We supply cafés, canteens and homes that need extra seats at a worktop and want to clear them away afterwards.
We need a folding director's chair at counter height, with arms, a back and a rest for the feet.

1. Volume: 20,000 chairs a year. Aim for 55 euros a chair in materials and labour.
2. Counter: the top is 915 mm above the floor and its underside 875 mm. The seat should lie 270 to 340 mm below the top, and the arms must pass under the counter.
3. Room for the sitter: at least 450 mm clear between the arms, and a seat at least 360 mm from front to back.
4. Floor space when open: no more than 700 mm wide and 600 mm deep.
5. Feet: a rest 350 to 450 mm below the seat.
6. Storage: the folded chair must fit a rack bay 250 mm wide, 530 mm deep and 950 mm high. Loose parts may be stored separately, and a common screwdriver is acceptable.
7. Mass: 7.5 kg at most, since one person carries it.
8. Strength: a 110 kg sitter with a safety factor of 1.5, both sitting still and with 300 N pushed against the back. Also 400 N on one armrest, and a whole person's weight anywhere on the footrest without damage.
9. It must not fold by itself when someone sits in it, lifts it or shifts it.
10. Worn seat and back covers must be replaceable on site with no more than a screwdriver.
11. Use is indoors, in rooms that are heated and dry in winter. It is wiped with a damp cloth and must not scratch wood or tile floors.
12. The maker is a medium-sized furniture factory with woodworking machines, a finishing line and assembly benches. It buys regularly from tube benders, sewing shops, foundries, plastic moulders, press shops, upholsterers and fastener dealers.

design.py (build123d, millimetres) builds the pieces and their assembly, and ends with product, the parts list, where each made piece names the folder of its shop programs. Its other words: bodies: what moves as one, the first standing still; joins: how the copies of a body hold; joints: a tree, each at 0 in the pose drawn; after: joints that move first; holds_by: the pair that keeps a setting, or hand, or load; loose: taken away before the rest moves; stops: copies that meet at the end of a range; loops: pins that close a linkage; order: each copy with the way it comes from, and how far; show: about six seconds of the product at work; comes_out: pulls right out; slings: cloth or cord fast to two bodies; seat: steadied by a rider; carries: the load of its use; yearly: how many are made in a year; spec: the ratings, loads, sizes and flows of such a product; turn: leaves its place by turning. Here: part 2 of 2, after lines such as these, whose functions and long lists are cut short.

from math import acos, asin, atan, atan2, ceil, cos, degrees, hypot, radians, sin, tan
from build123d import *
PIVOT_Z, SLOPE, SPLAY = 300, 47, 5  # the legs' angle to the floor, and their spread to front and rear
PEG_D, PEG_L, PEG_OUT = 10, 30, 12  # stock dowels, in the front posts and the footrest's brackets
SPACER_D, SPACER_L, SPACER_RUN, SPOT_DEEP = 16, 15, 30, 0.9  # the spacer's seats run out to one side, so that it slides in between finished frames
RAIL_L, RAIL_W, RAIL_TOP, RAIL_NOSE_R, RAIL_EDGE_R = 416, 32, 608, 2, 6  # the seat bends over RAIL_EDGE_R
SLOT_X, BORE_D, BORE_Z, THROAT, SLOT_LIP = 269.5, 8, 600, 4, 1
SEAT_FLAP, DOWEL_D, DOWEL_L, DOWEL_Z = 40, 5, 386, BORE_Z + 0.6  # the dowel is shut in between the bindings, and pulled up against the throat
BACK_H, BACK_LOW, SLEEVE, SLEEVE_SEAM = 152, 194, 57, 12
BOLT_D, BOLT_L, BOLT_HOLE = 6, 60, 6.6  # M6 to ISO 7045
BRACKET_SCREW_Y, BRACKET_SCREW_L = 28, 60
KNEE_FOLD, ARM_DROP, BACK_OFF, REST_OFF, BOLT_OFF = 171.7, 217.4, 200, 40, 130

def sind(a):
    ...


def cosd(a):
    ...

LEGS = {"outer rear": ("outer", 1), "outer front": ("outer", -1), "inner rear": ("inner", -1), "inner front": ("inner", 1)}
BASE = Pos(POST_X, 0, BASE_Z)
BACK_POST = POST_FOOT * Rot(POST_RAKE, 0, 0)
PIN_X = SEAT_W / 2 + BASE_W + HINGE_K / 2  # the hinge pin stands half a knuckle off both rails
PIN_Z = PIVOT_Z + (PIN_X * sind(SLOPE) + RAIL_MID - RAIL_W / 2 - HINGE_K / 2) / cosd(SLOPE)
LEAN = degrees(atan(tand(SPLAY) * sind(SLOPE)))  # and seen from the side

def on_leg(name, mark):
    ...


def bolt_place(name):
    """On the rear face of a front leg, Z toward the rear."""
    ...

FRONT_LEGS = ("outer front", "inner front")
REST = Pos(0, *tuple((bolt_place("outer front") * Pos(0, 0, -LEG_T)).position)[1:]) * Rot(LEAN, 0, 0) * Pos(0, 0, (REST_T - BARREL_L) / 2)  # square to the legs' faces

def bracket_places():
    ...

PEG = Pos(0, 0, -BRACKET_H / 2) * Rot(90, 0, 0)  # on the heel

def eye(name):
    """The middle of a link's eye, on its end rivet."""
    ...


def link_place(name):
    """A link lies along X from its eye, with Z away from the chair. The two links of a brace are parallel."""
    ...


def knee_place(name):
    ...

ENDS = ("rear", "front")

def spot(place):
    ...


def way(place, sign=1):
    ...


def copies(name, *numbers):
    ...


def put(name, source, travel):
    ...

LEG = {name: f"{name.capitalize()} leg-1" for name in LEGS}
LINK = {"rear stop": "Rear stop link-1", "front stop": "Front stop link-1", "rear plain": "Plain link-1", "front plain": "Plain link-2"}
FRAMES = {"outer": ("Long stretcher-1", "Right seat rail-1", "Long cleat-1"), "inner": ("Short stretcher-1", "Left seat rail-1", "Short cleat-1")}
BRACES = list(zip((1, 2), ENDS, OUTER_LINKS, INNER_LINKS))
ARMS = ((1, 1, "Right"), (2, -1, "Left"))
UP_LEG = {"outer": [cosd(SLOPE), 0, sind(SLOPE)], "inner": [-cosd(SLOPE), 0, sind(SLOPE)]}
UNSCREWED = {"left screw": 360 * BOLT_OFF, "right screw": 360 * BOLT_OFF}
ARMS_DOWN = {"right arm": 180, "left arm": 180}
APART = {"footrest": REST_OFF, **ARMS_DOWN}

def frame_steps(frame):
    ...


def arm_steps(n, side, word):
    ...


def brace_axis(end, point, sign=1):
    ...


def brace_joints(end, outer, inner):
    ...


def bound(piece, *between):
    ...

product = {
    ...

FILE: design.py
    "joins": [
        *[[LEG[name], piece, "glue"] for name, (frame, _) in LEGS.items() for piece in FRAMES[frame][:2]],
        *[[cleat, rail, "glue"] for _, rail, cleat in FRAMES.values()],
        *[[f"{post} post-{n}", f"{word} {piece}-1", "glue"] for n, _, word in ARMS for post in ("Back", "Front") for piece in ("base rail", "armrest")],
        *[[f"Post dowel-{n}", piece, "glue"] for n, _, word in ARMS for piece in (f"Front post-{n}", f"{word} armrest-1")],
        *[[bracket, "Footrest-1", "glue"] for bracket in copies("Footrest bracket", 1, 2)],
        *[[f"Footrest peg-{n}", f"Footrest bracket-{n}", "glue"] for n in (1, 2)],
        *[[barrel, "Footrest-1", "press"] for barrel in copies("Cross dowel", 1, 2)],
        *[[f"{word} binding-1", f"{word} canvas-1", "sew"] for word in ("Seat", "Back")],
    ],

    "joints": [
        # The fold and the braces' end rivets have no range of their own: the knees lead them, through 78 and 125 degrees
        {"name": "fold", "type": "hinge", "on": "outer frame", "moves": "inner frame", "at": [0, 0, PIVOT_Z], "axis": [0, 1, 0], "holds_by": ["Pivot spacer-1", LEG["inner rear"]]},
        *[joint for _, *brace in BRACES for joint in brace_joints(*brace)],
        *[{"name": f"{word.lower()} arm", "type": "hinge", "on": "outer frame" if side > 0 else "inner frame", "moves": f"{word.lower()} arm", "at": [side * PIN_X, 0, PIN_Z], "axis": [0, side, 0], "range": [0, ARM_DROP]} for _, side, word in ARMS],
        # With the arms down, the seat slides endwise out of both rails' slots; friction keeps it there in use
        {"name": "seat", "type": "slide", "on": "outer frame", "moves": "seat", "at": [SLOT_X, 0, DOWEL_Z], "axis": [0, -1, 0], "range": [0, RAIL_L], "comes_out": True, "after": ARMS_DOWN},
        # The back's sleeves slide on the posts of both arms, and keep the arms from falling outward
        {"name": "back", "type": "slide", "on": "outer frame", "moves": "back", "at": spot(BASE * BACK_POST * Pos(0, 0, BACK_LOW)), "axis": way(BACK_POST), "range": [0, BACK_OFF], "loose": True},
        # A screw leaves its thread after 11 turns and is then pulled straight out
        *[{"name": screw, "type": "screw", "on": "footrest", "moves": screw, "at": spot(bolt_place(name)), "axis": way(bolt_place(name)), "pitch": 1, "range": [0, 360 * BOLT_OFF], "comes_out": True} for screw, name in zip(UNSCREWED, FRONT_LEGS)],
        {"name": "footrest", "type": "slide", "on": "outer frame", "moves": "footrest", "at": spot(REST), "axis": list(Plane(REST).y_dir), "range": [0, REST_OFF], "comes_out": True, "after": UNSCREWED},
    ],
    "loops": [{"between": [f"{inner} link", "inner frame"], **brace_axis(end, eye(inner))} for _, end, _, inner in BRACES],
    "stops": [
        *[{"joint": f"{end} knee", "at": 0, "between": [LINK[outer], LINK[inner]]} for _, end, outer, inner in BRACES],
        *[{"joint": f"{end} knee", "at": KNEE_FOLD, "between": ["Left seat rail-1", "Right seat rail-1"]} for end in ENDS],
        *[{"joint": f"{word.lower()} arm", "at": 0, "between": [f"{word} base rail-1", "Seat binding-1"]} for _, _, word in ARMS],
        *[{"joint": f"{word.lower()} arm", "at": ARM_DROP, "between": [f"{word} armrest-1", LEG[name]]} for (_, _, word), name in zip(ARMS, FRONT_LEGS)],
    ],
    "slings": [[piece, "outer frame", "inner frame"] for piece in ("Seat canvas-1", "Seat binding-1")],
    "order": [
        # Each frame is glued up alone. The inner one goes through the outer one aslant, feet first, and is turned square.
        *frame_steps("outer"),
        {"group": "inner frame", "steps": frame_steps("inner")},
        put("@inner frame", UP_LEG["inner"], 480) | {"turn": {"at": [0, 0, PIVOT_Z], "axis": UP_LEG["inner"], "angle": 50}},
        *[step for n, end, outer, inner in BRACES for step in (
            put(f"Pivot spacer-{n}", [-1, 0, 0], 2 * SPACER_RUN),
            *[put(f"{piece}-{n}", [0, 3 - 2 * n, 0], 20) for piece in ("Pivot washer", "Disc spring")],
            put(f"Pivot rivet-{n}", [0, 2 * n - 3, 0], 70),
            {"group": f"{end} brace", "steps": [{"put": [LINK[inner]]}, put(f"Knee washer-{n}", way(knee_place(outer)), 10), put(LINK[outer], way(knee_place(outer)), 20), put(f"Knee rivet-{n}", way(knee_place(outer)), 20)]},
            put(f"@{end} brace", list(Plane(link_place(end + " plain")).y_dir), 80),
            put(f"Link washer-{n}", [0, (2 * n - 3) * sind(LEAN), -cosd(LEAN)], 50),
            put(f"Outer brace rivet-{n}", way(on_leg("outer " + end, "brace")), 40),
            put(f"Link spacer-{n}", [0, (3 - 2 * n) * sind(LEAN), cosd(LEAN)], 50),
            put(f"Brace washer-{n}", way(on_leg("inner " + end, "brace"), -1), 20),
            put(f"Inner brace rivet-{n}", way(on_leg("inner " + end, "brace")), 40),
        )],
        {"group": "seat", "steps": bound("Seat", {"put": copies("Seat dowel", 1, 2), "from": [0, -1, 0], "travel": RAIL_L})},
        put("@seat", [0, -1, 0], RAIL_L + 20),
        *[step for n, side, word in ARMS for step in (
            {"group": f"{word} arm", "steps": arm_steps(n, side, word)},
            put(f"@{word} arm", [0, 0, 1], 30),
            *[{"put": [f"Hinge long leaf-{k}", f"Hinge short leaf-{k}"], "from": [side, 0, -0.4], "travel": 40} for k in (2 * n - 1, 2 * n)],
            {"put": copies("Hinge screw", *range(6 * n - 5, 6 * n + 1)), "from": [side * sind(SLOPE), 0, -cosd(SLOPE)], "travel": 30},
            {"put": copies("Hinge screw", *range(6 * n + 7, 6 * n + 13)), "from": [side, 0, 0], "travel": 30},
        )],
        {"group": "back", "steps": bound("Back")},
        put("@back", way(BACK_POST), BACK_OFF),
        {"group": "footrest", "steps": [
            {"put": ["Footrest-1"]},
            *[{"put": copies(piece, 1, 2), "from": way(REST, -1), "travel": BRACKET_SCREW_L + 5} for piece in ("Cross dowel", "Footrest bracket", "Bracket screw")],
            *[put(f"Footrest peg-{n}", way(REST * at * PEG), PEG_L) for n, at in enumerate(bracket_places(), 1)],
        ]},
        put("@footrest", list(Plane(REST).y_dir), 60),
        *[put(f"Footrest {piece}-{n}", way(bolt_place(name)), BOLT_L + 5) for n, name in enumerate(FRONT_LEGS, 1) for piece in ("washer", "screw")],
    ],
    "show": [
        {"move": {"back": BACK_OFF, **UNSCREWED}, "seconds": 0.8},
        {"move": APART, "seconds": 1},
        {"move": {"rear knee": KNEE_FOLD, "front knee": KNEE_FOLD}, "seconds": 1.6},
        {"move": {"rear knee": 0, "front knee": 0}, "seconds": 1.4},
        {"move": dict.fromkeys(APART, 0), "seconds": 0.8},
        {"move": dict.fromkeys(["back", *UNSCREWED], 0), "seconds": 0.6},
    ],
    # The sitter, and the same with half his weight on his feet. The footrest stands ahead of the glides and is no step: some 450 N on its middle, or 200 N on its edge, tip an empty chair.
    "carries": [{"on": ["Seat canvas-1"], "newtons": 1080}, {"on": ["Seat canvas-1", "Footrest-1"], "newtons": 1080}],
    "spec": {
        "size": [622, None, 1003],
        "grams": 6500,
        "loads": [{"on": "Footrest-1", "newtons": 1080}, {"on": "Right armrest-1", "newtons": 400}, {"on": "Back canvas-1", "newtons": 300, "way": [0, -1, 0]}],
    },
}
